**Kick-off: programmable gripping toy robot**

We want a wheeled robot figure, with a head and two arms, that children of eight and over program from a phone or tablet over Bluetooth. Our range has robots that drive, but none that does a job. This one fetches: it drives to a small object, picks it up off the floor, carries it and sets it down.

Plan for 100,000 a year. It is an inexpensive product, so cost weighs on every choice. Processes and suppliers are open.

**Targets**
- Payload: 50 g, 30 to 60 mm wide, raised at least 30 mm. Picking up or setting down takes 5 s at most. Holding the load must not drain the cells.
- Driving: 0.15 m/s or more, turning on the spot, on hard floors and over the 1.5 mm edge of a play mat.
- Size in any pose: 260 mm long, 180 mm wide, 260 mm high. Mass with cells: 750 g at most.
- Supply: 6 V from replaceable AA cells (up to 14.5 × 50.5 mm), behind a door that needs a tool.
- The head can look at least 50° to either side. The robot signals with light and sound.

**Handling**
- Children will push or pull with 20 N at a palm or on the head, and with 90 N outward on a wheel. Nothing may come off or break.
- Holding the arms or body still while they move must do no damage.
- Where moving parts close on each other and a finger can get in, at least 12 mm must remain.
- Indoor use. EN 71-1 and EN IEC 62115 apply.

**Design reasoning**

**What picking up really asks**

A 50 g load weighs 0.49 N, which is little. Its position is what matters: the hands hold it up to 130 mm ahead of the wheels, so it tips the robot with 64 N·mm. The robot must also reach the floor, close, lift and hold without power. The other hard cases come from the child: 20 N at a palm, 90 N on a wheel, and a hand that blocks the motion.

**Standing on two wheels**

Turning on the spot suits two driven wheels. Four driven wheels would scrub sideways in every turn. The third support goes in front. I estimate the centre of mass up to 6 mm behind the axle, which gives 6.3 N × 6 mm = 38 N·mm rearward, less than the load's 64 N·mm. With only a rear support the robot would fall on its hands.

A 13 mm roller therefore runs 34.5 mm ahead of the axle. To stop rocking backward, two sprung plungers touch the floor 54 mm behind it. Each presses 0.46 N, so together they give 2 × 0.46 × 54 = 50 N·mm against the 38. A fixed rear foot would lift the tyres off the floor at a mat's edge; these give 5 mm.

**One motor for grip and lift**

Separate motors for hands and lift would allow any sequence. They would also add a motor, a gear train, a driver channel and leads. The job always has the same order: grip then lift, lower then release. One crank can do both.

Lifting at the shoulders would need a second axis in each arm. Instead the whole chest rocks on a 3 mm steel pin at the waist, 91 mm above the floor. A crank of 5 mm radius in the chest pulls on a 56.9 mm link to the base. This swings the chest from 19° forward to 7.6° back and raises the middle of the palms about 38 mm.

A cam on the same crank works the hands. Its 98° ramp straddles the point where the chest is lowest, so the chest moves only about 6° while the hands open or close.

**An even squeeze**

Each arm turns on an upright 4 mm pin. One sliding yoke draws back the inner tips of both arms, so the hands move together. The cam pushes the yoke through a spring, which limits the squeeze. It gives 21 to 28 N, rising with the width of the load.

At the front of the pad, 131 mm from the pivot, 26 N gives (26/2 × 20 − 3.1 × 11.8) / 131 = 1.7 N, where the second term is the return spring. At the spring's lightest it is 1.3 N. Holding 0.49 N between two pads then needs a friction coefficient of 0.19, which rubber exceeds easily. The pads open to about 73 mm. A child can prise the hands 12° open before the yoke meets its stop.

**Torque at the crank**

With the widest load the cam needs about 28 N × 3.2 mm per radian = 90 N·mm. Chest and load, about 0.34 kg acting at most 40 mm ahead of the waist, pull the link with 132 / 19 = 7 N, or 35 N·mm at the crank. Together that is 0.125 N·m.

A size 130 motor drives through a worm and two spur stages: 40 × 40/12 × 40/10 = 533 to 1. It is rated 0.133 N·m at the crank and 67°/s. The worm's lead angle is 4.8°, so with a friction coefficient above about 0.08 it holds the chest with the power off. A spring-loaded clutch with 45° dogs protects the gears when a child blocks the chest. I estimate that it slips at 0.29 N·m, below the motor's stall at 6 V.

**Torque at the wheels**

Rolling resistance of a tenth of the loaded weight is 0.68 N. At a tyre radius of 37.5 mm that is 13 mN·m per wheel. Each wheel has its own size 130 motor and four stages of 12 to 40 teeth, 123 to 1, rated 55 mN·m, and turns at about 55 rpm under this light load. That drives at 55/60 × π × 75 = 216 mm/s. The gears are module 0.5 acetal, in closed greased cases that keep fingers out. Those between motor and output run on 2 mm steel pins.

**Shells and other mouldings**

At 100,000 a year injection moulding is the obvious process for the plastic pieces. Shells are ABS with 1.8 mm walls and draft. Acetal serves for most gears and slides. PA6 is used for the worm, link and clutch shaft, and glass-filled PA6 for the pieces that carry the arms and the chest: shoulder beam, arm cranks and waist bracket. Tyres, ears and palm pads are TPE, so the antennas bend under a knock.

Draw directions shape the pieces. The wheel's two tyre lips take turns round the rim, so that the wheel leaves its mould without slides. Battery contacts are stamped from 0.25 mm spring steel.

**Where children pull**

Ribs on the battery bay's roof stand against the outer face of each wheel drive, so a pull on a wheel ends in the base. A 20 N push at a palm becomes 20 × 131 / 20 = 131 N at the arm's inner tip. The beam's stop therefore stands directly opposite that tip. At the elbow a screw clamps the forearm's tongue on two ribs. The neck's foot is trapped in ribs of both chest shells, and a spring washer gives the head its friction.

**Supply, board and leads**

Four AA cells lie side by side, low in the base, behind a door with two captive screws. A resettable fuse sits directly on the plus contact, so no lead is unfused. One board on the rear deck is to carry the Bluetooth module, motor drivers, amplifier and regulator; only its sockets and a capacitor are drawn.

Wheel and battery leads rise through a slot in the deck. Lift motor and speaker leads leave the chest by a grommet, and the eye leads hang from the nape with slack for bowing and turning. All end in plugs. The battery's has three poles, so it fits no other socket.

**Building and servicing**

Wheel drives, lift drive, grip cassette and head are built separately. Beam and cover enclose the grip's slide and springs, so the cassette can be screwed to the lift drive, and both go into the left chest shell in one piece. The right shell closes it. The chest is screwed to the deck, the deck to the tub, and the leads are plugged in. Wheels, arms and ears go on last. As drawn, the board can be reached without opening anything.

**Check against the brief**

- Payload of 50 g: met, by the friction sum above.
- Width of 30 to 60 mm: met; the pads open to about 73 mm. Drawn 48.6 mm apart, they close to 48.6 − 2 × 2.3 × 130/20 = 19 mm.
- Raised 30 mm: met, about 38 mm.
- Time: met at 6 V; 216° at 67°/s is 3.2 s. On spent cells, at 4.4 V, to be tested.
- Holding without power: expected of the worm, but to be tested, since it rests on friction in greased teeth.
- Speed: met at 6 V, 0.22 m/s. On spent cells, at 4.4 V, it falls to about 0.15 m/s, to be tested. Turning on the spot: met; the acetal roller and plungers slide sideways.
- Mat edge: to be tested.
- Size: met. Length is about 228 mm and height about 235 mm at worst. Width is 154 mm, or about 163 mm with the arms prised open.
- Mass: met, 640 g estimated.
- 6 V, AA cells and a door that needs a tool: met, with 4 × 1.5 V and two screws. A cell of 14.5 × 50.5 mm has 14.8 mm across and 54.2 mm between the contact plates.
- Head: met, 60° each way. Light and sound: lamps and speaker are in place, to be tested with the board's circuit.
- Programming over Bluetooth: not shown; the module's circuit and the app have still to be designed.
- 20 N and 90 N handling, blocked motion, and both standards: to be tested. Near the crank's dead centre, blocked motion is missed as drawn.
- Finger gap of 12 mm: missed. Behind the waist the saddle is dipped to give 12 mm. The dip runs out through both sides, since ledges left standing there would leave an estimated 10.7 mm. The clip behind the yoke lets it go back 2.3 mm from where it is drawn. With 0.5 mm more, the empty hands would close to about 9 mm at the fingertips, though with less than 2 N; as it is, they leave 9 + 2 × 0.5 × 147/20 = 16 mm. But when the chest bows, the elbows come to less than 10 mm from the tyres. While the chest is bowed, a finger also fits under the waist's rear edge, which then comes down to about 3 mm from the floor of its well. That opening must be closed to fingers in every pose. The elbows must be trimmed where they face the tyres, by an amount still to be worked out; the forearm's tongue lies close inside, and may have to be narrowed too.
- Cost: not costed.

Some weak spots stay open. There are no encoders, so wheel moves are timed and will drift as the cells run down. Nothing senses obstacles. The buyer must be asked whether the robot may do without both; if not, it needs encoders and a sensor. Some ribs and bosses in chest and head have sharp roots, which drop tests may find; these must be given fillets.

Two others are graver. The clutch limits torque, so if the chest is blocked near the crank's dead centre, the link's force can exceed what I sized it for. So the link must give lengthwise, both ways, below that force; its spring has to be worked out. The board lies uncovered, open to fingers and spills. A spill can heat it without tripping the fuse, so it needs a cover, 12 mm clear of the chest, that service has to open. The eye lamps' plugs stand too near the raised chest for that, and must move back.

**Next steps**

The model that follows lacks these changes and those to the finger gaps, and all of them hold up its release. Once they are made, the gaps have to be measured through the whole motion, the chest blocked near dead centre, and the board tested with a spill.

design.py (build123d, millimetres) builds the pieces and their assembly, and ends with product, the parts list, where each made piece names the folder of its shop programs. Its other words: bodies: what moves as one, the first standing still; joins: how the copies of a body hold; joints: a tree, each at 0 in the pose drawn; loose: taken away before the rest moves; stops: copies that meet at the end of a range; loops: pins that close a linkage; couples: gears, screws, belts and cables; followers: pushed along until they touch; rolls: how it runs on the floor; springs: their two ends; cables: drawn only; order: each copy with the way it comes from, and how far; show: about six seconds of the product at work; along: threaded on before the wire is fixed; prop: only held or worked on; yearly: how many are made in a year; spec: the ratings, loads, sizes and flows of such a product; drives: what moves each axis; tools: tool points with their payload. Part 1 of 4:

FILE: design.py
"""Programmable gripping toy robot: two driven wheels, and one motor that closes the hands and then raises the chest.

x is forward, y to the robot's left, z up. Each moulding is drawn with its mould's pull along its own Z.
"""

import functools
import math

from build123d import *


# Mouldings in general
WALL = 1.8
RIB = 1.2
DRAFT = 1.2
TAPER = 0.7  # the draft of bosses, bores and hidden ribs
PLAY = 0.25  # on the diameter of a running fit
SHUT_OFF = 5  # the lean of faces on which a mould's halves shut
SEAT = 0.1  # round a piece that is only located
LEAD_IN = 0.4  # the chamfer at the mouth of a bore
CORNER_R, SEAT_CORNER_R = 0.9, 0.4  # inside the shells, where walls meet; the smaller one is for a motor's seat and for bosses near a wall
GATE_SINK = 0.5  # room for the vestige of a gate on a piece that turns

# Thread-forming screws, 2.6 x 8
SCREW_D, SCREW_L, SCREW_HEAD_D, SCREW_HEAD_H = 2.6, 8, 4.9, 2.2
PILOT_D, PILOT_DEPTH, CLEAR_D, BOSS_D = 2.2, 7.6, 2.9, 5.2
WELL_D, WELL_WALL, SPIGOT = 5.6, 1.4, 1  # a boss stands so deep in the foot of its well
WASHER_D, WASHER_BORE, WASHER_T = 9, 3.2, 0.8  # DIN 9021 M3
PIN_SCREW, PIN_SCREW_HEAD, PIN_PILOT_D, PIN_WASHER = (2.2, 6.5), (4.2, 1.87), 1.8, (6, 2.7, 0.5)  # in the crank pin; the washer is ISO 7089 M2.5

# Bought parts
MOTOR_D, MOTOR_FLATS, MOTOR_L, MOTOR_SHAFT_D, MOTOR_SHAFT_L = 20.1, 15.1, 25, 2, 10  # size 130
MOTOR_NOSE, MOTOR_TAIL, MOTOR_TAGS = (6.15, 1.7), (10, 2.3), (8.5, 1.4, 4)
CELL_D, CELL_L, CELL_NUB = 14.3, 50.3, (5.1, 1.2)  # IEC LR6 (AA)
LED_D, LED_FLANGE, LED_L, LED_LEGS = 5, (5.8, 1), 8.6, 4
SPEAKER_D, SPEAKER_RIM, SPEAKER_MAGNET = 28, 2.4, (15, 2.6)
PIN_D, GEAR_PIN_L, ROLLER_PIN_L, WAIST_PIN = 2, 18, 14, (3, 30)
SHOULDER_PIN, FOLLOWER_PIN_L, FOLLOWER_KNURL_L = (4, 40), 6.5, 1.2
KNURL_L, KNURL_RISE, KNURL_RIDGES, MOTOR_KNURL_AT = 3.6, 0.04, 12, 3  # a straight knurl
CLIP_D, CLIP_GROOVE_D, CLIP_T, CLIP_MOUTH = 7, 3.2, 0.6, 2.8  # DIN 6799 3.2
SHIM = (12, 6, 1)  # DIN 988
FUSE_D, FUSE_T, FUSE_LEG_D, FUSE_PITCH, FUSE_LEGS, FUSE_FOOT = 9, 3, 0.6, 5.1, (8.4, 7), 3.6  # a radial PTC; its legs reach so far from its middle
PRESS, LIGHT_PRESS = 0.05, 0.02  # interference on a flatted seat, and under a knurl
DOOR_SCREW, DOOR_SCREW_HEAD, INSERT, RETAINER = (3, 6), (5.6, 2.4), (4, 4), (5.4, 0.5)  # (diameter, length)
GROMMET = (9, 2.8, 1.2)  # flange diameter, bore, flange thickness
SOCKET, PLUG_TOP, PLUG_PITCH = (7.4, 5.75, 7), 9.8, 2.5  # JST XH, two poles
BATTERY_POLES = 3  # the middle one is empty: this plug enters no other socket
CAPACITOR = (6.3, 9)

# Wheels: Z outward from the robot's middle plane; profiles are (radius, z)
AXLE_Z, TYRE_R, TYRE_SPAN, RIM_R, RIM_BACK = 37.5, 37.5, (48.1, 62.4), 34, 46.6
TYRE_STRETCH = 0.5  # the tyre is moulded so much smaller in radius than its rim
WHEEL_FACE = [(RIM_R, 62.5), (33.9, 68.4), (33.2, 69.6), (19, 70.2), (16.2, 70.2, 0.6), (13.2, 65.8, 0.6), (11.4, 65.8, 0.6), (10.2, 69.8, 0.8), (7, 69.8, 0.4), (6.3, 64.6)]
HUB_END, HUB_FLOOR, HUB_D, WEB_BACK = 45.4, 64.6, 10.4, 63.8
LIP_R, LIP_TOP, LIPS, POCKET_TURN, WHEEL_TURN = 35.4, 67, 4, 10, 32  # the wheel stands so far turned from its shaft's flats
POCKETS, POCKET, POCKET_FLOOR = 7, [(21.4, 0, 20), (18.6, 7.7, 2), (29.6, 13, 2.4), (35.6, 0, 32)], 65.7
BOLT_R, BOLT_D, BOLT_TOP = 26.9, 7.2, 68
POCKET_BEVEL, RIM_GUSSET_R = (1, 32.6), 27.5  # the bevel's width and outer radius; the gussets' inner radius

# Base: in the robot's own frame. Plans are half outlines (x, y, radius)
BASE_FLOOR = 15
BAND = [(42, 0, 62), (31.5, 39, 9), (2, 45, 100), (-75.5, 45, 19), (-77.5, 0, 200)]
BAND_LOW, BAND_STEP, BAND_TOP, BAND_TILT, TUB_DRAFT = 31, 0.45, 46.6, 5.5, 3
DECK = [(43, 0, 30), (10, 43.5, 16), (-73.8, 43.5, 17), (-75.8, 0, 200)]
DECK_RIDGE, DECK_SLOPES, DECK_DRAFT, DECK_EDGE_R = (-22, 79.2), (11.5, 7.5), 3, 3.6
CHEEK, CHEEK_Y = [(8, 40, 0), (30, 40, 0), (28.4, 71.2, 14), (8, 73.4, 0)], (35.4, 38.6)  # (x, z, radius)
FENDER, FENDER_Y = [(10, 40, 0), (31.6, 40, 0), (28.5, 56.5, 12), (10, 57, 0)], (31.4, 34.4)
SADDLE = [(8, 0, 60), (7, 33.5, 4), (-12, 33.5, 0.5), (-12.5, 37.5, 2.2), (-20.8, 37.5, 2.2), (-21.5, 0, 200)]
SADDLE_SIDE = [(-30, 60, 0), (14, 60, 0), (14, 70, 0), (-3, 93, 4), (-30, 91, 0)]  # (x, z, radius)
SADDLE_DIP = (82.4, 24, 32.4)  # its floor, and its half width there and at the top: the raised chest leaves room for a finger
SADDLE_LEDGE = 83  # beside the dip's floor the saddle is cut down to this level, out to its sides
HIP, HIP_TOP, HIP_FLOOR = [(38, 0, 14), (32.6, 17.6, 8), (-13.6, 17.6, 6), (-14.4, 0, 60)], 82, 75.5
BASE_SCREWS, BASE_JOINT_Z = [(17.6, 21.5), (17.6, -21.5), (-64.3, 14.8), (-64.3, -14.8)], 50
DRIVE_RIB_Y, DECK_WIRE_SLOT = 15, (-70, -62.4, -8, 8)  # the slot passes a JST XH plug
DRIVE_STOP_X, DRIVE_STOP_TOP, DRIVE_STOP_T, DRIVE_BUTTRESS = (-30, -20), 42, 1.4, 7.2  # the ribs that hold the wheel drives endwise
BRACKET_SCREWS, BRACKET_FOOT, BRACKET_RIM_H = [(7, 0), (20, 0)], (2, 24, 9), 1.8  # the foot is (rear, front, half width)

# Battery bay for four AA cells, its door and contacts
BAY_X, CELL_PITCH, CELL_Z, BAY_ROOF, BAY_WALL = (-69.5, -14.8), 14.8, 20.5, 27.9, 1.6
DOOR_BOTTOM, DOOR_SCREWS, DOOR_BOSS_D = 11.5, [(sum(BAY_X) / 2, y) for y in (35, -35)], 8
CONTACT_T, CONTACT_W, CONTACT_H, TANG_W, TANG_H, TANG_BARB, TAG_H = 0.25, 9, 12.4, 4, 2.5, 0.35, 6
BRIDGE_W, TAG_EYE = CELL_PITCH + CONTACT_W, (CONTACT_H + TAG_H - 2, 1.6)
LEAF_W, LEAF_R, LEAF_BEND, LEAF_L, LEAF_RELIEF = 5, 1, 168, 8.6, 1
LEAF_PRELOAD = 17  # degrees that a cell presses the leaf back; the shortest IEC LR6 cell (49.2) still presses it 1.2 mm

# Two sprung skids behind the wheels. They give on an uneven floor, so that the tyres keep their grip
SKIDS, SKID_TRAVEL, SKID_FOOT_D, SKID_D, SKID_STEM_D, SKID_CORE_D = [(-54, -36.3), (-54, 36.3)], 5, 9, 7, 5.4, 3
SKID_SEAT_Z, SKID_ROOF = 21, 33.5
SKID_SPRING = {"wire": 0.4, "outer": 6.6, "active_coils": 10.5, "free_length": 17, "fitted_length": SKID_ROOF - SKID_SEAT_Z}

# Front roller
ROLLER_X, ROLLER_D, ROLLER_W = 34.5, 13, 4.6
FORK = [(19.5, BASE_FLOOR, 0), (36.8, BASE_FLOOR, 0), (40.6, 1.2, 5), (29.4, 1.2, 5), (26, 10.6, 6), (19.6, 13.1, 0)]  # (x, z, radius)
FORK_W, FORK_GAP, FORK_BRIDGE, FORK_SCREW_X, FORK_PEG_X = 16, 5.2, 1.6, 24.5, 32

# Board: X up the deck's slope, origin in the middle of its underside
BOARD_X, BOARD_SIZE, BOARD_T, BOARD_LIFT = -41.4, (37, 70), 1.6, 1
BOARD_SCREWS, BOARD_PADS = [(14.5, 0), (14.5, 29)], [(-16, -22), (-16, 26), (16.5, -25.5)]
SOCKETS = {"speaker": (-0.5, -31), "lift": (8.5, -31), "right": (-9, -21), "left": (-9, 21), "battery": (1, 31), "right eye": (12.5, -19), "left eye": (12.5, -10.5)}
LOAD_SOCKETS = [name for name in SOCKETS if name != "battery"]
CAPACITOR_AT = (-12.3, -30.5)

# Gears (module, teeth, shift, addendum, dedendum). The wheels' teeth are long, so that they overlap with all the bearings' play taken up.
BACKLASH, PRESSURE_ANGLE = 0.1, 20
PINION, GEAR = (0.5, 12, 0.3, 1, 1.55), (0.5, 40, -0.3, 1.3, 1.25)
GEAR_W, PINION_W, GEAR_STEP, GEAR_SPACING = 2.8, 3.8, 3.4, 13
JOURNAL_PLAY, END_PLAY, GEAR_ROOM, GEAR_DISH, GEAR_CHAMFER = 0.2, 0.2, 0.5, 0.5, 0.3
GEAR_BORE, CASE_LIP_H = PIN_D + JOURNAL_PLAY, 2

# Wheel drive: Z outward from the robot's middle plane, X from the axle to the motor
DRIVE_SLOPE, CASE_WALL, CASE_R = 155.5, 1.5, 11
CASE_BACK, CASE_SPLIT, CASE_ROOF, CASE_NOSE_END = 1, 9.6, 19.6, 45
FIRST_GEAR_Z, GEAR_PIN_Z, MOTOR_FACE_Z, PINION_SPAN = 4.4, 2, 10.8, (3.7, 8.7)
MOTOR_X, CASE_END, MOTOR_PRONG_TOP = 4 * GEAR_SPACING, 4 * GEAR_SPACING + 9.4, 13.6
CASE_EARS, CASE_NOSE_D = [(-15, 0), (CASE_END + 3.9, 0)], 11.6
STUB_D, GEAR_SEAT, SHAFT_COLLAR_D, JOURNAL_D = 4, (6, 4.2), 11, 8.4  # seats are (diameter, across flats)
WHEEL_SEAT, SHAFT_BARB, SHAFT_END, SHAFT_SLOT, SHAFT_TURN = (7, 5.2), 0.5, 68.4, (1.6, 54), -100

# Lift drive: origin on the crank's axis, X backward, Y up, Z to the robot's left
CRANK_AXIS, WAIST_PIVOT, LINK_EYE = (23.5, 142), (27, 91), (3, 91)  # (x, z) in the robot
WORM_WHEEL, LAST_PINION, CLUTCH_GEAR = (0.5, 40, 0, 1, 1.25), (0.6, 10, 0.42, 0.85, 1.6), (0.6, 40, -0.42, 1.35, 1.25)
WORM_D, WORM_THREAD, WORM_SPAN, WORM_MESH, WORM_JOURNAL = 6, (7, 15), (2.3, 18.4), 11, 4
IDLER_TOWARD, WORM_WHEEL_TOWARD, MOTOR_TOWARD = -105.5, -6.5, 28
LIFT_BACK, LIFT_SPLIT, LIFT_ROOF, LIFT_HIGH_ROOF = 3.8, 13, 20.7, 26.2
IDLER_Z, LAST_PINION_W, CLUTCH_GEAR_Z, CLUTCH_GEAR_W, LIFT_PIN_L = 15.2, 5.4, 20, 3.2, (16, 20)
CLUTCH_TEETH, CLUTCH_RING, CLUTCH_TOOTH_H, CLUTCH_FLANK, CLUTCH_FLANGE = 12, (5.4, 8), 0.8, 45, 2
CRANK_SHAFT_D, CRANK_SEAT, CRANK_SEAT_Z, CRANK_JOURNAL_D = 6.7, (5.9, 4.8), 2.4, 6
CRANK_HUB_D, CRANK_HUB_TOP, CLUTCH_SPRING_Z = 9.4, 10, 11  # the shim between these two levels keeps the crank in the lid
CLUTCH_SPRING = {"wire": 0.9, "outer": 8.6, "active_coils": 3.5, "free_length": 15, "fitted_length": CLUTCH_GEAR_Z - CLUTCH_SPRING_Z}
LIFT_MOUNT_DEPTHS, LIFT_TAG_WINDOW = (8, 16), (6.6, 9.1)  # the window passes a JST XH plug
LIFT_CASE_SCREWS, LIFT_MOUNTS = [(21.4, -6.3), (-3, -30.2)], [(40.4, -31.2), (-15.5, -24.7)]
CAM_T, CAM_HIGH, CAM_LIFT, CAM_RAMP, CAM_EASE = 3.4, 13, 4.7, (60, 158), 0.15  # the hands open while the crank turns through the ramp
CRANK_R, CRANK_PIN_D, CRANK_RANGE = 5, 4.5, (-56, 160)
CRANK_LUG, CRANK_LUG_RING = (18, 42), (7.4, 10.6)  # angles and radii
LINK_L, LINK_W, LINK_Y, LINK_EYE_D = 56.9, 7, (2.1, 5.5), 8.8
LIFT_RANGE = (-7.6, 19.2)
BRACKET_T, BRACKET_HUB = 3.4, (7.2, 8.4)

# Grip, in the robot's own frame. Beam and cover close it as a cassette, with the cam's roller, both springs' axes and the stop in one plane
SLIDE_Z, SLIDE_HALF, SLIDE_PLAY = 146.3, 3.35, 0.15  # the slide's level and half height
BEAM_Z, COVER_Z, COVER_T = SLIDE_Z + SLIDE_HALF + SLIDE_PLAY, SLIDE_Z - SLIDE_HALF - SLIDE_PLAY, 1.7
BEAM_X, BEAM_HALF, BEAM_RIB, BEAM_RIB_H, BEAM_BOSS_D = (-11, 9.6), 34.4, 1.6, 3, 8.4
BEAM_SCREW, COVER_FRONT, COVER_SCREW, COVER_PEG, COVER_PEG_D = (-21.2, 16), 8.6, (6.2, 10.3), (-12.6, 10.9), 2.6
ARM_PIVOT, GRIP_PIN, GRIP_PIN_D, GRIP_RANGE = (-1, 30.3), (-5.9, 10.3), 4.4, (-12, 6.8)
SHOULDER_PIN_Z, SHELF_T, SHELF_HALF, SHELF_EDGE = 114, 2.4, 6.5, 26  # each pin's foot stands in a shelf of the torso
BELL_CRANK_SPAN, BELL_CRANK_D, BELL_CRANK_ARM_T, BELL_CRANK_WEB_T, BELL_CRANK_WEB_TOP = (118, 148.5), 9.4, 4.4, 4.2, 147.6
BELL_CRANK_KNEE, BELL_CRANK_HEEL = (-4.4, 13.4), (8, 125)  # where the inner arm clears the yoke's wing, and the web the window's sill
TRUNK_W, ARM_POST_D, ARM_POST_L = 7.6, 6.4, 7
TAPPET_X, TAPPET_HALF, TAPPET_WALL, TAPPET_ROD_D, CAM_ROLLER_D, CAM_ROLLER_W = -2, 3.25, 2.4, 4, 8, 3
CAM_ROLLER_GROOVE = (1.6, 3.2)  # the radii between which its gate lies sunk
YOKE_X, YOKE_WALL, YOKE_FLOOR_T, YOKE_WING_T, YOKE_WING_TIP, GIVE_RANGE = -20, 2.4, 1.3, 3, 12.4, (-2.3, 4.3)
YOKE_HALF, YOKE_FRONT = TAPPET_HALF + SLIDE_PLAY + YOKE_WALL, GRIP_PIN[0] + GRIP_PIN_D / 2 + YOKE_WING_T
YOKE_STOP_X, CLIP_X = YOKE_FRONT + GIVE_RANGE[1], YOKE_X - YOKE_WALL + GIVE_RANGE[0]
GRIP_SPRING = {"wire": 0.8, "outer": 6.4, "active_coils": 11.5, "free_length": 31, "fitted_length": TAPPET_X - YOKE_X}
RETURN_X, RETURN_Y, RETURN_POCKET, SPRING_FIN = (-15.5, -8.6), 18.5, (3.9, 2.9), (1.4, 3.4)  # the pocket is (length, half width), the fin (length, width)
RETURN_SPRING = {"wire": 0.4, "outer": 5.4, "active_coils": 5, "free_length": 14.5, "fitted_length": RETURN_X[1] - RETURN_X[0]}

# Torso shells: X forward, Y up, Z outward from the seam. Levels are (z, blend
CHEST = [(0, 0, [(-16, 102.5, 8), (45.4, 103.6, 5), (50.5, 149.4, 3), (36, 150, 25), (-12, 161, 14), (-33.4, 156, 7), (-33.4, 114, 9)]),
         (22.5, 5, [(-15, 104.6, 8), (44.9, 106.2, 5), (50, 148.9, 3), (36, 149.5, 25), (-12, 160.5, 14), (-31.6, 155.2, 7), (-32.2, 115.4, 9)]),
         (33.4, 1.6, [(-7, 109.6, 8), (44.3, 111, 5), (49.5, 148.5, 3), (36, 149.1, 25), (-9.5, 159.8, 14), (-19.5, 155.4, 7), (-19.5, 121, 9)]),
         (37.5, 0, [(-3, 114.5, 7), (32.5, 115, 4), (37, 146, 2), (30, 147.6, 25), (-7, 157, 12), (-14.5, 153.5, 5), (-14, 123, 8)])]
DOME = [(0, 0, [(-6, 144, 1), (46, 144, 1), (45, 148.2, 1), (27.5, 168.6, 27), (-6, 158, 1)]),
        (15, 8, [(-6, 144, 1), (45.4, 144, 1), (44.4, 148.1, 1), (26.5, 167.8, 27), (-5.5, 157.6, 1)]),
        (27.8, 0.5, [(-5, 144, 1), (43.4, 144, 1), (42.4, 148, 1), (24.5, 165, 29), (-4, 157.4, 1)]),
        (33, 0, [(-3, 144, 1), (40, 144, 1), (39, 147, 1), (21, 156.4, 45), (-2, 156.6, 1)])]
HUMP = [(0, 0, [(-26, 150, 1), (8, 150, 1), (6, 164.6, 6), (-19, 164.4, 9)]), (19.5, 0, [(-23, 150, 1), (7, 150, 1), (5, 163.8, 6), (-15.5, 163.4, 9)])]
SHIELD = [(0, 0, [(40, 108.6, 1), (51.4, 108.8, 1.5), (58.2, 140.4, 3), (40, 141.4, 1)]),
          (14, 8, [(40, 113.4, 1), (51.9, 114, 1.5), (57.2, 139.8, 3), (40, 140.8, 1)]),
          (27, 0, [(40, 118.2, 1), (51.6, 119.2, 1.5), (54.8, 138.2, 3), (40, 139.6, 1)])]
COLLAR = [(0, 0, [(40, 105.4, 1), (47.6, 106, 1.5), (54.3, 144.6, 2.5), (40, 146.6, 1)]),
          (11, 6, [(40, 106.8, 1), (47.5, 107.4, 1.5), (53.6, 143.8, 2.5), (40, 145.8, 1)]),
          (21.5, 0, [(40, 115, 1), (48, 115.6, 1.5), (51.2, 137.6, 2.5), (40, 139.6, 1)])]
WAIST = [(82.5, 0, 30.8, 11.4, -4), (90, 4, 34.8, 13.2, -6), (101, 5, 40, 19, -11), (111, 0, 43.5, 27, -14)]  # (height, blend, front, half width, back)
WAIST_TUBE_D, WAIST_TUBE_END = 9.2, 37
CHEST_SCREW, CHEST_WELL_D, TORSO_JOINT = (40.6, 137.2), 7, 7
BACK_SCREWS = [(-27.6, 138.8), (-4.4, 100.6)]
BOSS_RIB_TIP, BOSS_RIBS_TOWARD = 1.05, (-20, 90, 180, 200)
SHOULDER_WINDOW = (4.5, 25, 123.6, 148.2)
SPEAKER_AT, SOUND_SLOTS, WIRE_HOLE = (-21.8, 10.4, 128), [118.5, 122, 125.5], (131.6, 6)

# Neck: X to the left, Y up from the top of the torso, Z forward
NECK_X, NECK_Z, NECK_TILT, HEAD_SEAT = 22.5, 163, -4, 6.3
NECK_POST, NECK_FOOT, NECK_FLANGE, NECK_POCKET = (8.6, 8), (14, -3.4, -1.6), (15.4, 10, 1.5), (5.8, -1, 3.4)
NECK_SPIGOT_D, NECK_SPIGOT_TOP, NECK_LUG, NECK_LUG_D, SPRING_WASHER = 6, 12.4, (6.4, 2), 2.2, (12, 6.4, 0.5)
NECK_RIBS, NECK_LEDGE, NECK_HEEL = (-6.5, 3), 2.8, -7.5  # the torso's two ribs, their depth under the foot, and the foot's rear end

# Upper arm: X from the shoulder down to the elbow, Y forward, Z outward from the open rim
SHOULDER = (16.5, 44.5, 137.5)
ARM_SPLAY, ARM_SLOPE = 8, 61
BARREL = [(0, 0), (21.3, 0), (20.8, 17.6), (19.9, 19.4), (18.9, 19.5), (18.8, 18.8), (17.65, 18.8), (17.3, 24, 2.4), (14.5, 24.2), (14.2, 30), (13.3, 31), (0, 31)]  # (radius, height)
BARREL_ROOM = [(0, -1), (19.5, -1), (19, 17.6), (15.8, 17.7), (15.6, 22.2, 0.8), (12.7, 22.4), (12.4, 29.2), (0, 29.2)]
BARREL_PADS, BARREL_BAND, BARREL_BAND_R = [(-46, 20), (166, 228)], (138, 230), 22.1
BARREL_PAD = [(14, 18), (20.4, 18), (20.3, 20.6), (18, 25.2), (14, 25.4)]
HUB_HOLE_ANGLE, HUB_HOLE_R, HUB_HOLE_D, HUB_HOLE_FLOOR = 137, 6, 7.8, 14
HUB_DIMPLES, HUB_DIMPLE_D = [(5.4, 0), (10.7, 0), (10.7, 37.5), (10.7, -37.5)], 2.6  # (radius, angle)
ARM = [(2, 0, -12, 17, 15, 14), (12, 4, -13.8, 22.3, 16.5, 16), (19.5, 4, -14.5, 25.7, 17, 16), (48, 10, -13.5, 25.5, 17, 6), (60, 6, -10.3, 23.4, 16.2, 3),
       (72, 4, -6.8, 22.7, 14.5, 2.5), (78.6, 0.8, -5.3, 22.4, 12.6, 2.5), (81, 0.5, -3.6, 19.2, 5.6, 2.5), (91, 0, -3.5, 19, 1.4, 2.5)]  # (x, blend, rear, front, top, front lean)
ARM_REAR_LEAN, ARM_DRAFT, ARM_EDGE_R, ARM_DEPTH = 6, 1.5, (3.5, 8), 24
ARM_RIM = [(-40, 0, 0), (44, 0, 30), (59, -5, 30), (80, -15, 0), (81, -18, 0), (100, -20, 0)]  # (x, z, radius)
ARM_PANEL, ARM_PANEL_TOP = [(14, -9, 2.5), (50, -8.6, 20), (67, -3, 3), (66, 11, 3), (14, 11, 2.5)], 19
ARM_RIDGE, ARM_RIDGE_TOP = (13, 64, 12.2, 16.4), 17.8
COIL_POCKET, COIL_FLOOR = [(32.5, -4.6, 2.5), (58.8, -2.4, 2.5), (58.8, 8.2, 2.5), (28.6, 8.2, 2.5)], 14.6
COIL_X, COIL_Y, COIL_R, COIL_WIRE, COIL_PITCH, COIL_LEAN, COILS = 32.4, 3, 2.2, 2.2, 2.4, 12, 11
GROOVE_X, GROOVE_PITCH, GROOVE_W, GROOVE_DEPTH, GROOVES, GROOVE_BACKING = 33.5, 5, 2.2, 1.2, 4, 0.7
ELBOW_PAD, ELBOW_PAD_TOP, ELBOW_BOLTS = [(68.5, -1, 5), (80, 0.5, 5.5), (79.6, 19.6, 5.5), (67, 19.6, 5.5)], 16.4, [(74.6, 6.4), (73.9, 14.6)]
ARM_RIBS = [(24, 3), (62, 0)]  # (x, lowest z)
CUFF_BAND = [(79.4, 0, 3.6, 11.6, 7.5), (92, 0, 4.2, 11, 2.2)]  # (x, blend, rear, front, top)
ELBOW_SCREW, TONGUE, TONGUE_Z, GUSSET_X = (75.6, 9), (72, 93, 2.2, 16), (-6.8, -4), (72.5, 89)  # the gussets run on past the screw
TONGUE_LANDS = (2.9, 14.6)  # two ribs in the cuff bear the tongue's edges, and a third ties the screw's boss to them

# Forearm with hand: X along the fingers, Y up, Z outward from the open palm
WRIST, HAND_TOE_IN, HAND_RISE = (92, 31, 54), 6, 11
FOREARM = [(0, 0, [(-35.6, 12, 1), (-30.5, 1.8, 6), (-13, -9.5, 8), (6, -11.5, 1), (6, 11.5, 1), (-12, 19.4, 1)]),
           (13.5, 0.8, [(-35.1, 11.8, 1), (-30.1, 2, 6), (-12.8, -9.1, 8), (5.6, -11.1, 1), (5.6, 11.1, 1), (-12, 19, 1)]),
           (17.5, 0, [(-32.2, 12.4, 1), (-27.6, 4.2, 6), (-11.5, -6, 8), (3, -8, 1), (3, 8.6, 1), (-13.4, 18.3, 1)])]
FOREARM_BOLTS, FOREARM_TOP = [(-23, 9.2), (-14.6, 13.6)], 19.4
FOREARM_RIB, FOREARM_RIB_W, FOREARM_RIB_TOP = [(-20.2, 13.6), (-15.4, 5.6)], 3.4, 18.9
CUP, CUP_TILT, CUP_RIM = (-2.8, 2.2), 13, 26.5
CUP_FOOT_R, CUP_RIM_R, CUP_MOUTH_R, CUP_FLOOR_R, CUP_FLOOR = 15.4, 11.6, 10.2, 6.3, 16.5
CUP_HUB, CUP_TEETH, CUP_EDGE_R = [(1.5, 16), (3.1, 16), (3, 20, 0.5), (1.6, 20)], 6, 0.7
WRIST_BLOCK, WRIST_BLOCK_TOP = (8, 11.6, -1, 4.4), 22
PALM = [(0, 0, [(2, 13, 4), (14, 19.8, 10), (39, 19, 3)]), (10.5, 3, [(3.5, 12.5, 4), (14.5, 19, 10), (38.6, 18.3, 3)]), (15, 0, [(7.5, 10.5, 4), (16, 15, 10), (36, 14.6, 3)])]
PALM_LUG, PALM_LUG_TOP, PALM_SCOOP = [(9.5, 12, 0), (10.5, 20.4, 3), (21, 21.6, 1.5), (22, 12, 0)], 13.6, (15.6, 20.6, 6.4, 11)
PALM_FLUTE = (23.6, 8)  # its axis and diameter
PLATE_X, PLATE_MOUND, PLATE_SIZE, PLATE_TOP = 18.3, (9.8, 13), (7.8, 10.9), 20
PLATE_BOLTS, PLATE_SLOT, PLATE_DOT_D, PLATE_DOT_PITCH, PLATE_DOT_ROWS = (5.5, 7.9), (6.2, 2.6, 8.7), 1.2, (1.9, 2.3), [4, 6, 6, 6, 6, 4]
KNUCKLE_X, KNUCKLE_R, KNUCKLE_HALF, KNUCKLE_TOP = 32.2, 4.2, 16, 17.2
FINGER_ROOT, FINGER_TIPS, FINGER_W, FINGER_TOPS = 34, (51, 54.3), 9.1, (13, 4.6)
FINGER_PAD_X, FINGER_PAD_W, FINGER_PAD_RISE = (39.6, 49.6), 3.2, 1.5
PAD, PAD_T = [(38, 17.6, 4), (15, 19.4, 6), (9, 15, 4)], 1.6
PAD_RIM_W, PAD_RIM_H = 2.2, 2.8  # the rim's height at its front; it rises rearward, so that the two pads are parallel
PAD_PEGS, PAD_PEG, PAD_SOCKET = [(21.5, 6.2), (21.5, -6.2)], (4.2, 6), (3.65, 17.6)  # (diameter, length); the socket is measured at its floor

# Head: X out of the face, Z up from the seam. Levels are (z, blend, nose, cheek, half width, rear corner, back)
HEAD_TURN, HEAD_SWING = -47, 60
SKULL = [(0, 0, 31.5, 19.5, 36.3, -22, -31), (16, 3, 29.8, 18, 35.3, -21, -29.5), (20, 2.5, 27, 15.5, 33.8, -19, -27), (28.5, 0, 17.5, 10, 25, -13, -19.5)]
JAW = [SKULL[0], (-14.5, 3, 29.5, 17.5, 34.8, -21, -29.5), (-21.2, 0, 25, 14, 25.6, -16, -24)]
CHIN = [(-18, 0, 22, 12.5, 22.5, -13, -21), (-22.6, 2.5, 20, 11.5, 20.5, -12, -19), (-26.2, 0, 11.5, 7.5, 10.5, -7.5, -11.5)]
CROWN = [(28.5, 0, 15.3, 8.6, 22.8, -11.5, -17.5), (29.6, 0.5, 15, 8.4, 22.4, -11.3, -17.2), (32.2, 3, 12.6, 7, 19.3, -9.5, -14.5), (34.3, 0, 6, 3.4, 9.5, -5.5, -8)]
HEAD_FACE_R, HEAD_CHEEK_R, HEAD_REAR_R = 2.1, 0.33, 0.45  # as parts of the half width
WINDOW = [(14.9, 0, 60), (12.9, 25, 2.5), (0, 30.4, 0), (-13.2, 25.3, 2), (-13.4, 12.6, 3), (-4.8, 3.9, 2.5)]  # (z, y, radius)
FRAME_WIDTH, FRAME_RISE, NOSE_FRAME_RISE = 2, 1.6, 0.8
BROW = [(15, 19.8, 0), (18.6, 16.6, 8), (22.6, 0, 50)]
BROW_FACE = [(14, 0, 31, 18.8, 36, -21, -29.5), (23, 0, 28.9, 16.7, 34, -19, -27)]
BROW_LAMP = [(17.5, 10, 0), (25.4, 6.2, 0.6), (25.4, 2.6, 0.5), (23.6, 1.2, 1.2)]
BROW_LENS, BROW_LENS_Z = (12, 24.2, -6, 6), (20, 23.3)
BROW_RIB_X, BROW_RIB_Y, BROW_RIB_Z, BROW_RIB_H = 3, 11.3, 22.4, 1.3
SNOUT = [(-4, 0, 32.2, 25.2, 21.5, 10, 9), (-16.5, 2, 31.4, 24.6, 21, 10, 9), (-20.8, 0, 29.8, 23.6, 17.6, 10, 9)]
GRILLE, GRILLE_X, GRILLE_BARS, GRILLE_PITCH, GRILLE_BAR = [(-22, 7.9, 0), (-11.6, 4.3, 1.5)], 27.4, 7, 1.9, 0.9
TEMPLE_BEAD_X, TEMPLE_BEAD_R = 17.6, 2.5
EAR_BOSS = [(0, 30), (18, 30), (17.8, 37.8), (14.4, 40.7), (0, 40.7)]  # (radius, y)
EAR_PEG_D, EAR_PEG_FLATS, EAR_BARB, EAR_PEG_SLIT = 9.2, 7.4, 0.7, 2.6
EAR_Y, EAR_PEG_END = 40.4, 48.6
EAR = [(13.5, 0), (13.3, 3.9, 0.8), (10.3, 4.7), (10, 5.6)]  # (radius, height)
ANTENNA = [(-5.5, 0, 0), (5.5, 0, 0), (2.6, 23, 2.2), (-2.6, 23, 2.2)]
ANTENNA_SLOT = [(-2.4, 4.5, 0.8), (2.4, 4.5, 0.8), (0.8, 19.5, 0.6), (-0.8, 19.5, 0.6)]
ANTENNA_ROOT, ANTENNA_T, ANTENNA_LEAN = (11, 1.5), 2.4, 5
EYE_Y, EYE_RING, EYE_HALO_D, EYE_FLANGE_X, EYE_RING_TURN = 19, (7, 12.4), 14.2, 17.6, 17
VISOR_BAND_W, VISOR_BAND_END, VISOR_BAND_TOP = 2.2, 19.5, -1.5  # the raised band along the nose and the lower edge
VISOR_T, VISOR_LIP, VISOR_BACK = 1.6, 1.2, WALL + 0.7  # the lip lies so far behind the face
HEAD_SCREWS, HEAD_JOINT_Z, VISOR_STOPS = [(-15, 20), (-15, -20)], 9, [(8, 21.55), (17, 19.5)]  # the upper and the lower stops are (y, x)
CROWN_SCREW, CROWN_PEG, CROWN_FOOT, CROWN_DIMPLES = (0, 0), (0, 7.6), 25.2, [(5, 0), (1, 13), (1, -13)]
HEAD_WIRE_HOLE = (-19, 6.6, 9.8)  # its x, length and width: it passes a JST XH plug

# The crystal that the hands hold: the corners of its three lumps, and where it lies on each pad's rim and upper finger
CRYSTAL = [[(130, 2, 102), (127, -5, 99), (121, -7, 97), (136, 6, 98), (141, 9, 94), (139, -10, 95), (124, 10, 96), (144, 12, 84), (146, -12, 84), (145, 14, 76), (149, 0, 74),
            (146, 12, 65), (146, -7, 62), (143, -17, 70), (134, -18, 88), (116, -10, 78), (117, 13, 80), (128, 20, 84), (126, 0, 54)],
           [(109, -14, 73), (111, -12, 82), (117, -10, 89), (122, -9, 91), (130, -21, 81), (110, 8, 82), (107, 10, 68), (124, 20, 80), (115, -12, 51), (114, 12, 52), (141, 15, 58),
            (140, -16, 60), (128, 0, 42)],
           [(141, 8, 36), (140, 2, 35), (134, -4, 33), (131, -7, 35), (130, 6, 33), (143, 10, 46), (143, -10, 49), (142, 14, 56), (146, 10, 66), (146, -7, 63), (141, -16, 66),
            (122, -14, 52), (121, 12, 50), (132, -17, 48), (132, 0, 70)]]
CRYSTAL_GRIP, CRYSTAL_LEDGE = [(-7, 9), (1, 8), (1, -9), (-7, -10)], (39.6, 49)
CRYSTAL_CAP = [(130, 2, 101), (124, -4, 97), (138, -9, 95), (139, 8, 95), (124, 10, 95), (131, -20, 88), (131, 20, 87)]

# Leads: points along each way, in the robot's frame unless they are the head's
LEAD_D, LEAD_SPACING, LEAD_ARCH_R, LEAD_ARCH_TOWARD = 1.2, 1.7, 6.4, {"right": 53, "left": 53, "battery": 16}
MOTOR_WAY = [(-62, 31.5, 64.6), (-68, 23, 62.4), (-69.4, 13.5, 61.4)]
BATTERY_WAY = [(-69.6, 21.5, 44), (-70, 16, 54), (-68.5, 5, 58.5)]
LIFT_LEAD_WAY = [(-23.6, 24.6, 122.6), (-25.6, 19, 117.2), (-25.2, 11, 116.8), (-23, 4, 120.4)]
SPEAKER_LEAD_WAY = [(-17, -2.4, 115.6), (-18.3, -1.8, 112.4), (-21.6, -1.4, 111), (-24.8, -1.4, 112.4), (-26.1, -1.4, 115.8), (-24.2, -1.6, 125)]
BACK_LOOPS = {"green": [(-49, -1, 135), (-60, -8, 135), (-60, -20, 130), (-60, -28, 113), (-53, -30, 100)],
              "black": [(-48, -5, 130), (-63, -14, 131), (-74, -19, 139), (-74, -26, 144), (-65, -31.5, 137), (-55, -31, 123), (-47, -31, 104)],
              "lift red": [(-48, 3, 128), (-60, -1, 124), (-57, -15, 121), (-45, -27, 111), (-40, -30.5, 101)],
              "lift black": [(-47, 5, 131), (-59, 2, 128), (-54, -12, 125), (-41, -27, 112), (-37.5, -30.5, 101)]}
NAPE_WAY = [(-6, 18, 168.5), (-22, 18, 168)]
NAPE_LOOP = [(-46, 27, 158), (-64, 36, 138), (-61, 26, 116), (-45, 5, 112)]  # slack for the bow and the turn of the head


UPRIGHT = Plane((0, 0, 0), (1, 0, 0), (0, 1, 0))  # level sections of a piece that is drawn with Y up


def tan(degrees):
    return math.tan(math.radians(degrees))


def polar(radius, degrees, centre=(0, 0)):
    return centre[0] + radius * math.cos(math.radians(degrees)), centre[1] + radius * math.sin(math.radians(degrees))


def both_sides(half):
    """The corners (x, y, radius) of an outline that is symmetric about X, from those on and above that axis."""
    return [*half, *[(x, -y, r) for x, y, r in reversed(half) if y]]


def oblong(x0, x1, y0, y1, radius=0):
    return [(x0, y0, radius), (x1, y0, radius), (x1, y1, radius), (x0, y1, radius)]


def sides(corners):
    """The direction and the inward normal of each side of an outline."""
    points = [Vector(c[0], c[1]) for c in corners]
    pairs = list(zip(points, points[1:] + points[:1]))
    hand = math.copysign(1, sum(a.cross(b).Z for a, b in pairs))
    ways = [(b - a).normalized() for a, b in pairs]
    return ways, [Vector(-w.Y, w.X) * hand for w in ways]


def corner_arcs(corners, inset, z):
    """Start, apex, end and weight of the arc at each corner, with the sides moved in by inset (one size, or one a side)."""
    count = len(corners)
    insets = inset if isinstance(inset, list) else [inset] * count
    ways, normals = sides(corners)
    apexes, reaches, weights = [], [], []
    for k, (x, y, radius) in enumerate(corners):
        a, b, cos = insets[k - 1], insets[k], ways[k - 1].dot(ways[k])
        slip = (a - b) / 2 / max(1 - cos, 0.3)
        apexes.append(Vector(x, y, z) + (normals[k - 1] + normals[k]) * ((a + b) / 2 / (1 + cos)) + (normals[k - 1] - normals[k]) * slip)
        radius = radius and max(radius - math.copysign(1, ways[k].dot(normals[k - 1])) * (a + b) / 2, 0.25)
        reaches.append(radius * math.sqrt(max(1 - cos, 0) / (1 + cos)))
        weights.append(math.sqrt((1 + cos) / 2))
    runs = [apexes[(k + 1) % count] - apexes[k] for k in range(count)]
    room = [min(1, 0.97 * runs[k].length / (reaches[k] + reaches[(k + 1) % count] or 1e-9)) for k in range(count)]
    reaches = [reach * min(room[k - 1], room[k]) for k, reach in enumerate(reaches)]
    return [(p - runs[k - 1].normalized() * reaches[k], p, p + runs[k].normalized() * reaches[k], weights[k]) for k, p in enumerate(apexes)]


def outline(corners, inset=0.0, z=0.0):
    """A closed wire of lines and corner arcs."""
    arcs, edges = corner_arcs(corners, inset, z), []
    for (start, apex, end, weight), following in zip(arcs, arcs[1:] + arcs[:1]):
        if (end - start).length > 1e-6:
            edges.append(Edge.make_three_point_arc(start, (start + apex * 2 * weight + end) / (2 + 2 * weight), end))
        edges.append(Edge.make_line(end, following[0]))
    return Wire(edges)


def prism(corners, z0, z1, draft=DRAFT, inset=0.0, at=Plane.XY):
    """An outline at z0, drawn out to z1 and narrowing on the way by the draft."""
    foot = outline(corners, inset, z0)
    if not draft:
        return at * Solid.extrude(Face(foot), (0, 0, z1 - z0))
    return at * Solid.make_loft([foot, outline(corners, inset + abs(z1 - z0) * tan(draft), z1)], ruled=True)


def post(spot, d, z0, z1, draft=TAPER, at=Plane.XY):
    """A round of diameter d at z0, narrowing toward z1 by the draft."""
    height, plane = abs(z1 - z0), Plane((spot[0], spot[1], z0), (1, 0, 0), (0, 0, z1 - z0))
    return at * (Solid.make_cone(d / 2, d / 2 - height * tan(draft), height, plane) if draft else Solid.make_cylinder(d / 2, height, plane))


def turned(profile, spot=(0, 0), at=Plane.XY):
    """A profile of (radius, height) or (radius, height, corner radius), revolved about Z through spot."""
    section = Plane.XZ * Face(outline([(*p, 0)[:3] for p in profile]))
    return at * (Pos(*spot) * Solid.revolve(section, 360, Axis.Z))


def pilot(spot, mouth, way, depth=PILOT_DEPTH, at=Plane.XY, d=PILOT_D):
    """The cored hole for a thread-forming screw, with its lead-in."""
    r, end = d / 2, mouth + way * depth
    return turned([(0, mouth - way * 0.1), (r + 0.4, mouth - way * 0.1), (r, mouth + way * 0.3), (r - depth * tan(TAPER), end), (0, end)], spot, at)


def lead_in(spot, d, mouth, way, size=LEAD_IN, at=Plane.XY):
    """The chamfer at the mouth of a bore that runs that way."""
    return post(spot, d + 2 * size, mouth, mouth + way * (size + 0.2), 45, at)


def pin_seat(spot, d, floor, mouth, draft=TAPER):
    """A cored hole that holds a steel pin at its floor, and widens to a chamfer that leads it in."""
    flare = 2 * abs(mouth - floor) * tan(draft)
    return post(spot, d + 0.02, floor, mouth, -draft) + lead_in(spot, d + flare, mouth, math.copysign(1, floor - mouth))


def sector(radius, a0, a1, z0, z1, draft=0.0):
    """A wedge about Z between two angles less than half a turn apart."""
    return prism([(0, 0, 0), (*polar(radius, a0), 0), (*polar(radius * 1.5, (a0 + a1) / 2), 0), (*polar(radius, a1), 0)], z0, z1, draft)


def hexagon(spot, across, turn=0):
    return [(*polar(across / 2, turn + 60 * k, spot), 0) for k in range(6)]


def half_space(z, way=1):
    return Solid.make_box(400, 400, 200, Plane((-200, -200, z if way > 0 else z - 200)))


def edges_at(solid, z):
    return [edge for edge in solid.edges() if all(abs((edge @ t).Z - z) < 1e-3 for t in (0, 0.5, 1))]


def blunted(solid, z, radius=CORNER_R):
    """The solid with its edges at the level z rounded. As a room, it leaves a fillet between its floor and its walls."""
    return solid.fillet(radius, edges_at(solid, z))


def footed(solid, z, way=1, radius=CORNER_R):
    """A boss that stands that way on a floor at the level z, with a fillet round its foot and a root that goes on into that floor."""
    boss = solid - half_space(z, -way)
    foot = Wire(edges_at(boss, z))
    boss += Solid.extrude(Face(foot.offset_2d(radius + 0.3)), (0, 0, -way * 0.5))
    return boss.fillet(radius, [edge for edge in edges_at(boss, z) if foot.distance_to(edge @ 0.5) < 0.01])


def skin(levels, inset=0.0, closed=(False, True), edge=0.0, at=Plane.XY):
    """A smooth body through levels (z, blend, corners). The crease at each level is rounded over its blend, and the last
    end's rim by edge. With an inset it is the same body so much thinner: the room inside a shell."""
    rings, last = [], len(levels) - 1
    for k, (z, _, corners) in enumerate(levels):
        (z0, _, low), (z1, _, high) = levels[max(k - 1, 0)], levels[min(k + 1, last)]
        shifts = [Vector(b[0] - a[0], b[1] - a[1]) for a, b in zip(low, high)]
        slopes = [(shifts[i] + shifts[(i + 1) % len(shifts)]).dot(n) / 2 / (z1 - z0) for i, n in enumerate(sides(corners)[1])]
        drop = inset * sum(s / math.hypot(1, s) for s in slopes) / len(slopes)
        if k in (0, last):
            drop = inset * closed[k > 0] * math.copysign(1, z1 - z0) * (1 if k else -1)
        insets = [inset * math.hypot(1, s) - s * drop for s in slopes]
        rings.append(corner_arcs(corners, insets, z - drop))
    blends = [blend for _, blend, _ in levels]
    if edge:
        blends[last] = max(edge - inset, 0.4)
        rings.append(corner_arcs(corners, [i + blends[last] for i in insets], z - drop))
    nets = [[(p, w) for start, apex, end, weight in ring for p, w in ((start, 1), (apex, weight), (end, 1))] for ring in rings]

    def toward(k, other):
        gap = sum((a[0] - b[0]).length for a, b in zip(nets[k], nets[other])) / len(nets[k])
        f = 1 if other > last else min(blends[k] / gap, 0.48)
        return [(a + (b - a) * f, u + (v - u) * f) for (a, u), (b, v) in zip(nets[k], nets[other])]

    bands, start = [], nets[0]
    for k in range(1, len(nets)):
        blended = k < len(nets) - 1 and blends[k]
        stop = toward(k, k - 1) if blended else nets[k]
        if k <= last:
            bands.append([start, stop])
        start = toward(k, k + 1) if blended else stop
        if blended:
            bands.append([stop, nets[k], start])
    count = len(nets[0])
    spans = [span for i in range(0, count, 3) for span in ((i, i + 1, i + 2), (i + 2, (i + 3) % count))]
    faces = [Face.make_bezier_surface([[row[i][0] for i in span] for row in band], [[row[i][1] for i in span] for row in band]) for band in bands for span in spans]
    for net in (nets[0], nets[-1]):
        faces.append(Face(Wire([Edge.make_bezier(*[net[i][0] for i in span], weights=[net[i][1] for i in span]) for span in spans])))
    return at * Solid(Shell(faces))


def double_d(d, flats, z0, z1, draft=0.0, spot=(0, 0)):
    """A round with two flats that face along X."""
    return post(spot, d, z0, z1, draft) & prism(oblong(spot[0] - flats / 2, spot[0] + flats / 2, spot[1] - d, spot[1] + d), z0, z1, draft)


def bar(a, b, width):
    """The corners of a round-ended bar between two centres."""
    angle = math.degrees(math.atan2(b[1] - a[1], b[0] - a[0]))
    return [(*polar(width / math.sqrt(2), angle + turn, end), width / 2) for end, turn in ((a, 135), (a, 225), (b, -45), (b, 45))]


def rooted_rib(x0, x1, y, thickness, foot, top, draft=0.6):
    """A rib along X with rounded ends, blended into the floor that it stands on."""
    way, half = math.copysign(1, top - foot), thickness / 2
    return footed(prism(oblong(x0, x1, y - half, y + half, 0.5), foot - way * 0.5, top, draft), foot, way)


def screw_well(spot, mouth, floor, d=WELL_D, at=Plane.XY):
    """The sunk seat of a screw's head, widening toward its mouth."""
    return post(spot, d, floor, mouth, -TAPER, at)


def well_tube(spot, mouth, foot, d=WELL_D):
    return post(spot, d + 2 * WELL_WALL, foot, mouth, -TAPER)


def screw_boss(spot, tip, root):
    return post(spot, BOSS_D, tip, root, -TAPER)


def mirrored(part, plane=Plane.XY):
    """The piece for the other side."""
    with BuildPart() as other:
        add(part)
        mirror(about=plane, mode=Mode.REPLACE)
    return other.part

def make_screw(size=(SCREW_D, SCREW_L), head=(SCREW_HEAD_D, SCREW_HEAD_H)):
    (d, length), (head_d, head_h) = size, head
    with BuildPart() as screw:
        add(turned([(0, -length), (d / 10, -length), (d / 2, 0.8 * d - length), (d / 2, 0), (head_d / 2, 0), (head_d / 2, 0.55 * head_h), (head_d / 3, head_h - 0.04), (0, head_h - 0.04)]))
        with Locations((0, 0, head_h)):
            for turn in (0, 90):
                Box(d, 0.6, head_h, rotation=(0, 0, turn), mode=Mode.SUBTRACT)
    return screw.part


def make_ring(outer, bore, height):
    """Washers, and coil springs at their fitted length."""
    with BuildPart() as ring:
        with BuildSketch():
            Circle(outer / 2)
            Circle(bore / 2, mode=Mode.SUBTRACT)
        extrude(amount=height)
    return ring.part


def make_spring(spring):
    return make_ring(spring["outer"], spring["outer"] - 2 * spring["wire"], spring["fitted_length"])


def make_pin(d, length):
    with BuildPart() as pin:
        Cylinder(d / 2, length, align=(Align.CENTER, Align.CENTER, Align.MIN))
        chamfer(pin.edges().filter_by(GeomType.CIRCLE), d / 10)
    return pin.part


def knurl(d, start, length=KNURL_L):
    tooth = [(*polar(0.2, a, (d / 2 + KNURL_RISE - 0.2, 0)), 0) for a in (0, 120, 240)]
    return [Rot(0, 0, k * 360 / KNURL_RIDGES) * prism(tooth, start, start + length, 0) for k in range(KNURL_RIDGES)]


def make_knurled_pin(d, length, knurl_length=KNURL_L):
    """The knurl at its upper end bites into the plastic."""
    with BuildPart() as pin:
        add(make_pin(d, length))
        add(knurl(d, length - knurl_length - d / 10, knurl_length))
    return pin.part


def make_clip():
    """It opens toward +X."""
    with BuildPart() as clip:
        add(make_ring(CLIP_D, CLIP_GROOVE_D, CLIP_T))
        add(prism(oblong(0, CLIP_D, -CLIP_MOUTH / 2, CLIP_MOUTH / 2), 0, CLIP_T, 0), mode=Mode.SUBTRACT)
    return clip.part


def make_fuse():
    """It lies flat, with its legs toward -X. The longer one is bent aside to a foot."""
    with BuildPart() as fuse:
        Cylinder(FUSE_D / 2, FUSE_T)
        fillet(fuse.edges().filter_by(GeomType.CIRCLE), 1)
        add(post((FUSE_PITCH / 2, 0), FUSE_LEG_D, 0, -FUSE_LEGS[1], 0, Plane.YZ))
        with BuildLine() as leg:
            FilletPolyline((0, -FUSE_PITCH / 2), (-FUSE_LEGS[0], -FUSE_PITCH / 2), (-FUSE_LEGS[0], -FUSE_PITCH / 2 - FUSE_FOOT), radius=FUSE_LEG_D)
        with BuildSketch(Plane.YZ), Locations((-FUSE_PITCH / 2, 0)):
            Circle(FUSE_LEG_D / 2)
        sweep(path=leg.line)
    return fuse.part


def make_door_screw():
    (d, length), (head_d, head_h) = DOOR_SCREW, DOOR_SCREW_HEAD
    with BuildPart() as screw:
        add(turned([(0, -length), (d / 2 - 0.35, -length), (d / 2, 0.35 - length), (d / 2, 0), (head_d / 2, 0), (head_d / 2, 1.1), (1.6, head_h), (0, head_h)]))
        with Locations((0, 0, head_h)):
            for turn in (0, 90):
                Box(3, 0.7, 2.6, rotation=(0, 0, turn), mode=Mode.SUBTRACT)
    return screw.part


def make_insert():
    with BuildPart() as insert:
        add(post((0, 0), INSERT[0], 0, -INSERT[1], 0))
        add(post((0, 0), DOOR_SCREW[0], 0, -INSERT[1], 0), mode=Mode.SUBTRACT)
    return insert.part


def make_grommet():
    """Its groove takes the torso's back wall, and its bore grips four leads."""
    (flange_d, bore, flange_t), groove, half = GROMMET, WIRE_HOLE[1] / 2, WALL / 2 + 0.3
    profile = [(bore / 2, half + flange_t, 0.4), (flange_d / 2, half + flange_t, 0.6), (flange_d / 2, half), (groove, half)]
    with BuildPart() as grommet:
        add(turned([*profile, *[(p[0], -p[1], *p[2:]) for p in reversed(profile)]]))
    return grommet.part


def make_motor():
    """The can, with its front face at z = 0 and its solder tags on the +X flat."""
    with BuildPart() as motor:
        add(double_d(MOTOR_D, MOTOR_FLATS, 0, -MOTOR_L))
        add(post((0, 0), MOTOR_NOSE[0], 0, MOTOR_NOSE[1], 0))
        add(post((0, 0), MOTOR_TAIL[0], -MOTOR_L, -MOTOR_L - MOTOR_TAIL[1], 0))
        width, height, length = MOTOR_TAGS
        add(prism(oblong(MOTOR_FLATS / 2, MOTOR_FLATS / 2 + height, -width / 2, width / 2), -MOTOR_L, length - MOTOR_L, 0))
        add(post((0, 0), MOTOR_SHAFT_D + 0.06, MOTOR_NOSE[1], -MOTOR_L - MOTOR_TAIL[1], 0), mode=Mode.SUBTRACT)
    return motor.part


def make_motor_shaft():
    with BuildPart() as shaft:
        add(post((0, 0), MOTOR_SHAFT_D, MOTOR_SHAFT_L, -MOTOR_L - MOTOR_TAIL[1], 0))
        chamfer(shaft.edges().filter_by(GeomType.CIRCLE), 0.2)
        add(knurl(MOTOR_SHAFT_D, MOTOR_KNURL_AT))
    return shaft.part


def make_cell():
    with BuildPart() as cell:
        add(post((0, 0), CELL_D, 0, CELL_L - CELL_NUB[1], 0))
        chamfer(cell.edges().filter_by(GeomType.CIRCLE), 0.45)
        add(post((0, 0), CELL_NUB[0], CELL_L - CELL_NUB[1], CELL_L, 0))
    return cell.part


def make_led():
    with BuildPart() as led:
        add(post((0, 0), LED_FLANGE[0], 0, LED_FLANGE[1], 0))
        add(post((0, 0), LED_D, 0, LED_L - LED_D / 2, 0))
        with Locations((0, 0, LED_L - LED_D / 2)):
            add(Solid.make_sphere(LED_D / 2, angle1=0))
        add([prism(oblong(x - 0.25, x + 0.25, -0.25, 0.25), 0, -LED_LEGS, 0) for x in (-PLUG_PITCH / 2, PLUG_PITCH / 2)])
    return led.part


def make_speaker():
    """Its cone faces -Z."""
    r, magnet, back = SPEAKER_D / 2, SPEAKER_MAGNET[0] / 2, SPEAKER_RIM + SPEAKER_MAGNET[1]
    with BuildPart() as speaker:
        add(turned([(0, 0.5), (4, 1.2), (r - 1.8, 0.4), (r - 1.8, 0), (r, 0), (r, SPEAKER_RIM), (magnet, SPEAKER_RIM), (magnet, back), (0, back)]))
    return speaker.part


def socket_poles(name):
    return BATTERY_POLES if name == "battery" else 2


def outer_pole(poles):
    """How far the first and the last pole stand from the middle."""
    return (poles - 1) * PLUG_PITCH / 2


def socket_half(poles):
    return (SOCKET[0] - PLUG_PITCH) / 2 + outer_pole(poles)


def socket_room(poles):
    return oblong(0.7 - socket_half(poles), socket_half(poles) - 0.7, 0.7 - SOCKET[1] / 2, SOCKET[1] / 2 - 0.7)


def make_socket(poles=2):
    """The two slots in its -Y wall key the plug."""
    (_, width, height), half, key = SOCKET, socket_half(poles), outer_pole(poles) + 0.45
    with BuildPart() as socket:
        add(prism(oblong(-half, half, -width / 2, width / 2), 0, height, 0))
        add(prism(socket_room(poles), 2, height, 0), mode=Mode.SUBTRACT)
        add([prism(oblong(x - 0.5, x + 0.5, -width, 0), 3.2, height, 0) for x in (-key, key)], mode=Mode.SUBTRACT)
    return socket.part


def make_plug(poles=2):
    width, half, key = SOCKET[1], socket_half(poles), outer_pole(poles) + 0.45
    with BuildPart() as plug:
        add(prism(socket_room(poles), 2, PLUG_TOP, 0, -0.01))
        add(prism(oblong(-half, half, 0.7 - width / 2, width / 2), PLUG_TOP - 0.9, PLUG_TOP, 0))
        add([prism(oblong(x - 0.4, x + 0.4, -width / 2, 0), 3.6, PLUG_TOP, 0) for x in (-key, key)])
        add([post((k * PLUG_PITCH - outer_pole(poles), 0), 1.6, PLUG_TOP, PLUG_TOP - 1, 0) for k in range(poles)], mode=Mode.SUBTRACT)
    return plug.part


def make_capacitor():
    """It lies along X on the board, on its two bent leads."""
    d, length = CAPACITOR
    with BuildPart() as capacitor:
        add(turned([(0, 0), (d / 2, 0, 0.5), (d / 2, length, 0.5), (0, length)], (0, d / 2), Plane.YZ.offset(-length / 2)))
        for y in (-PLUG_PITCH / 2, PLUG_PITCH / 2):
            add(prism([(length / 2 - 0.5, d / 2 + 0.25, 0), (length / 2 + 1.5, d / 2 + 0.25, 1), (length / 2 + 1.5, 0, 0), (length / 2 + 1, 0, 0),
                       (length / 2 + 1, d / 2 - 0.25, 0.5), (length / 2 - 0.5, d / 2 - 0.25, 0)], y - 0.25, y + 0.25, 0, at=Plane.XZ))
    return capacitor.part


def pocket_angles():
    return [POCKET_TURN + k * 360 / POCKETS for k in range(POCKETS)]


def lip_sectors(outer):
    """The tyre's two lips take turns round the rim, so that the wheel draws without slides."""
    span = 180 / LIPS
    start, end, lean = (TYRE_SPAN[1], LIP_TOP + 1, 3) if outer else (TYRE_SPAN[1] + SEAT, RIM_BACK - 5, SHUT_OFF)
    return [sector(50, a, a + span, start, end, lean) for k in range(LIPS) for a in [span * (2 * k + outer - 0.5)]]


def make_wheel():
    t0, t1 = TYRE_SPAN[0] - SEAT, TYRE_SPAN[1] + SEAT
    with BuildPart() as wheel:
        add(turned([(0, WEB_BACK - 1), (12, WEB_BACK - 1), (13, WEB_BACK), (14.6, WEB_BACK), (16.6, WEB_BACK + 4.2), (17.6, WEB_BACK + 4.2), (18.4, WEB_BACK),
                    (RIM_R - 2, WEB_BACK), (RIM_R - 1.75, RIM_BACK),
                    (RIM_R - 0.18, RIM_BACK), *WHEEL_FACE, (0, HUB_FLOOR)]))
        outer_lip = turned([(RIM_R - 0.5, t1), (LIP_R, t1), (LIP_R - 0.15, LIP_TOP), (RIM_R - 0.5, LIP_TOP)])
        inner_lip = turned([(RIM_R - 1, RIM_BACK), (LIP_R + 0.6, RIM_BACK), (LIP_R + 0.6, t0), (RIM_R + 0.18, t0), (RIM_R, t1), (RIM_R - 1, t1)])
        add([outer_lip & s for s in lip_sectors(1)] + [inner_lip & s for s in lip_sectors(0)])
        add([Rot(0, 0, a) * prism(both_sides(POCKET), POCKET_FLOOR + 4.9, POCKET_FLOOR, 11) for a in pocket_angles()], mode=Mode.SUBTRACT)
        bevel = prism(both_sides(POCKET), POCKET_FLOOR + 4.9, POCKET_FLOOR + 2.6, 35, -POCKET_BEVEL[0]) & post((0, 0), 2 * POCKET_BEVEL[1], POCKET_FLOOR + 6, POCKET_FLOOR, 3)
        add([Rot(0, 0, a) * bevel for a in pocket_angles()], mode=Mode.SUBTRACT)
        gusset = prism([(RIM_GUSSET_R, WEB_BACK + 0.3, 0), (RIM_R - 1, WEB_BACK + 0.3, 0), (RIM_R - 1, RIM_BACK, 0), (RIM_R - 2.2, RIM_BACK, 0)], -2, 2, 0, at=Plane.XZ)
        gusset &= prism(oblong(RIM_GUSSET_R - 1, RIM_R, -0.5, 0.5), RIM_BACK, WEB_BACK + 0.3, -TAPER)
        add([Rot(0, 0, a + 180 / POCKETS) * gusset for a in pocket_angles()])
        add([Rot(0, 0, a) * prism(hexagon((BOLT_R, 0), BOLT_D, 30), POCKET_FLOOR - 0.5, BOLT_TOP, 4) for a in pocket_angles()])
        add([post(polar(BOLT_R, a), 3.4, WEB_BACK, BOLT_TOP - WALL, 3) for a in pocket_angles()], mode=Mode.SUBTRACT)
        add(post((0, 0), HUB_D, HUB_END, WEB_BACK - 0.5, -0.7))
        rib = prism(oblong(HUB_D / 2 - 1, 13.4, -0.6, 0.6), 53, WEB_BACK + 0.3, -TAPER)
        add([Rot(0, 0, a) * rib for a in (0, 90, 180, 270)])
        add(Rot(0, 0, -WHEEL_TURN) * double_d(WHEEL_SEAT[0] + SEAT, WHEEL_SEAT[1] + SEAT, HUB_FLOOR, HUB_END, -TAPER), mode=Mode.SUBTRACT)
        add(post((0, 0), WHEEL_SEAT[0] + 1.4, HUB_END, HUB_END + 1, 45), mode=Mode.SUBTRACT)
    return wheel.part


def make_tyre():
    with BuildPart() as tyre:
        with BuildSketch(Plane.XZ) as band:
            with Locations((RIM_R - TYRE_STRETCH, TYRE_SPAN[0])):
                Rectangle(TYRE_R - RIM_R + TYRE_STRETCH, TYRE_SPAN[1] - TYRE_SPAN[0], align=Align.MIN)
            fillet(band.vertices().group_by(Axis.X)[-1], 0.6)
        revolve(axis=Axis.Z)
    return tyre.part
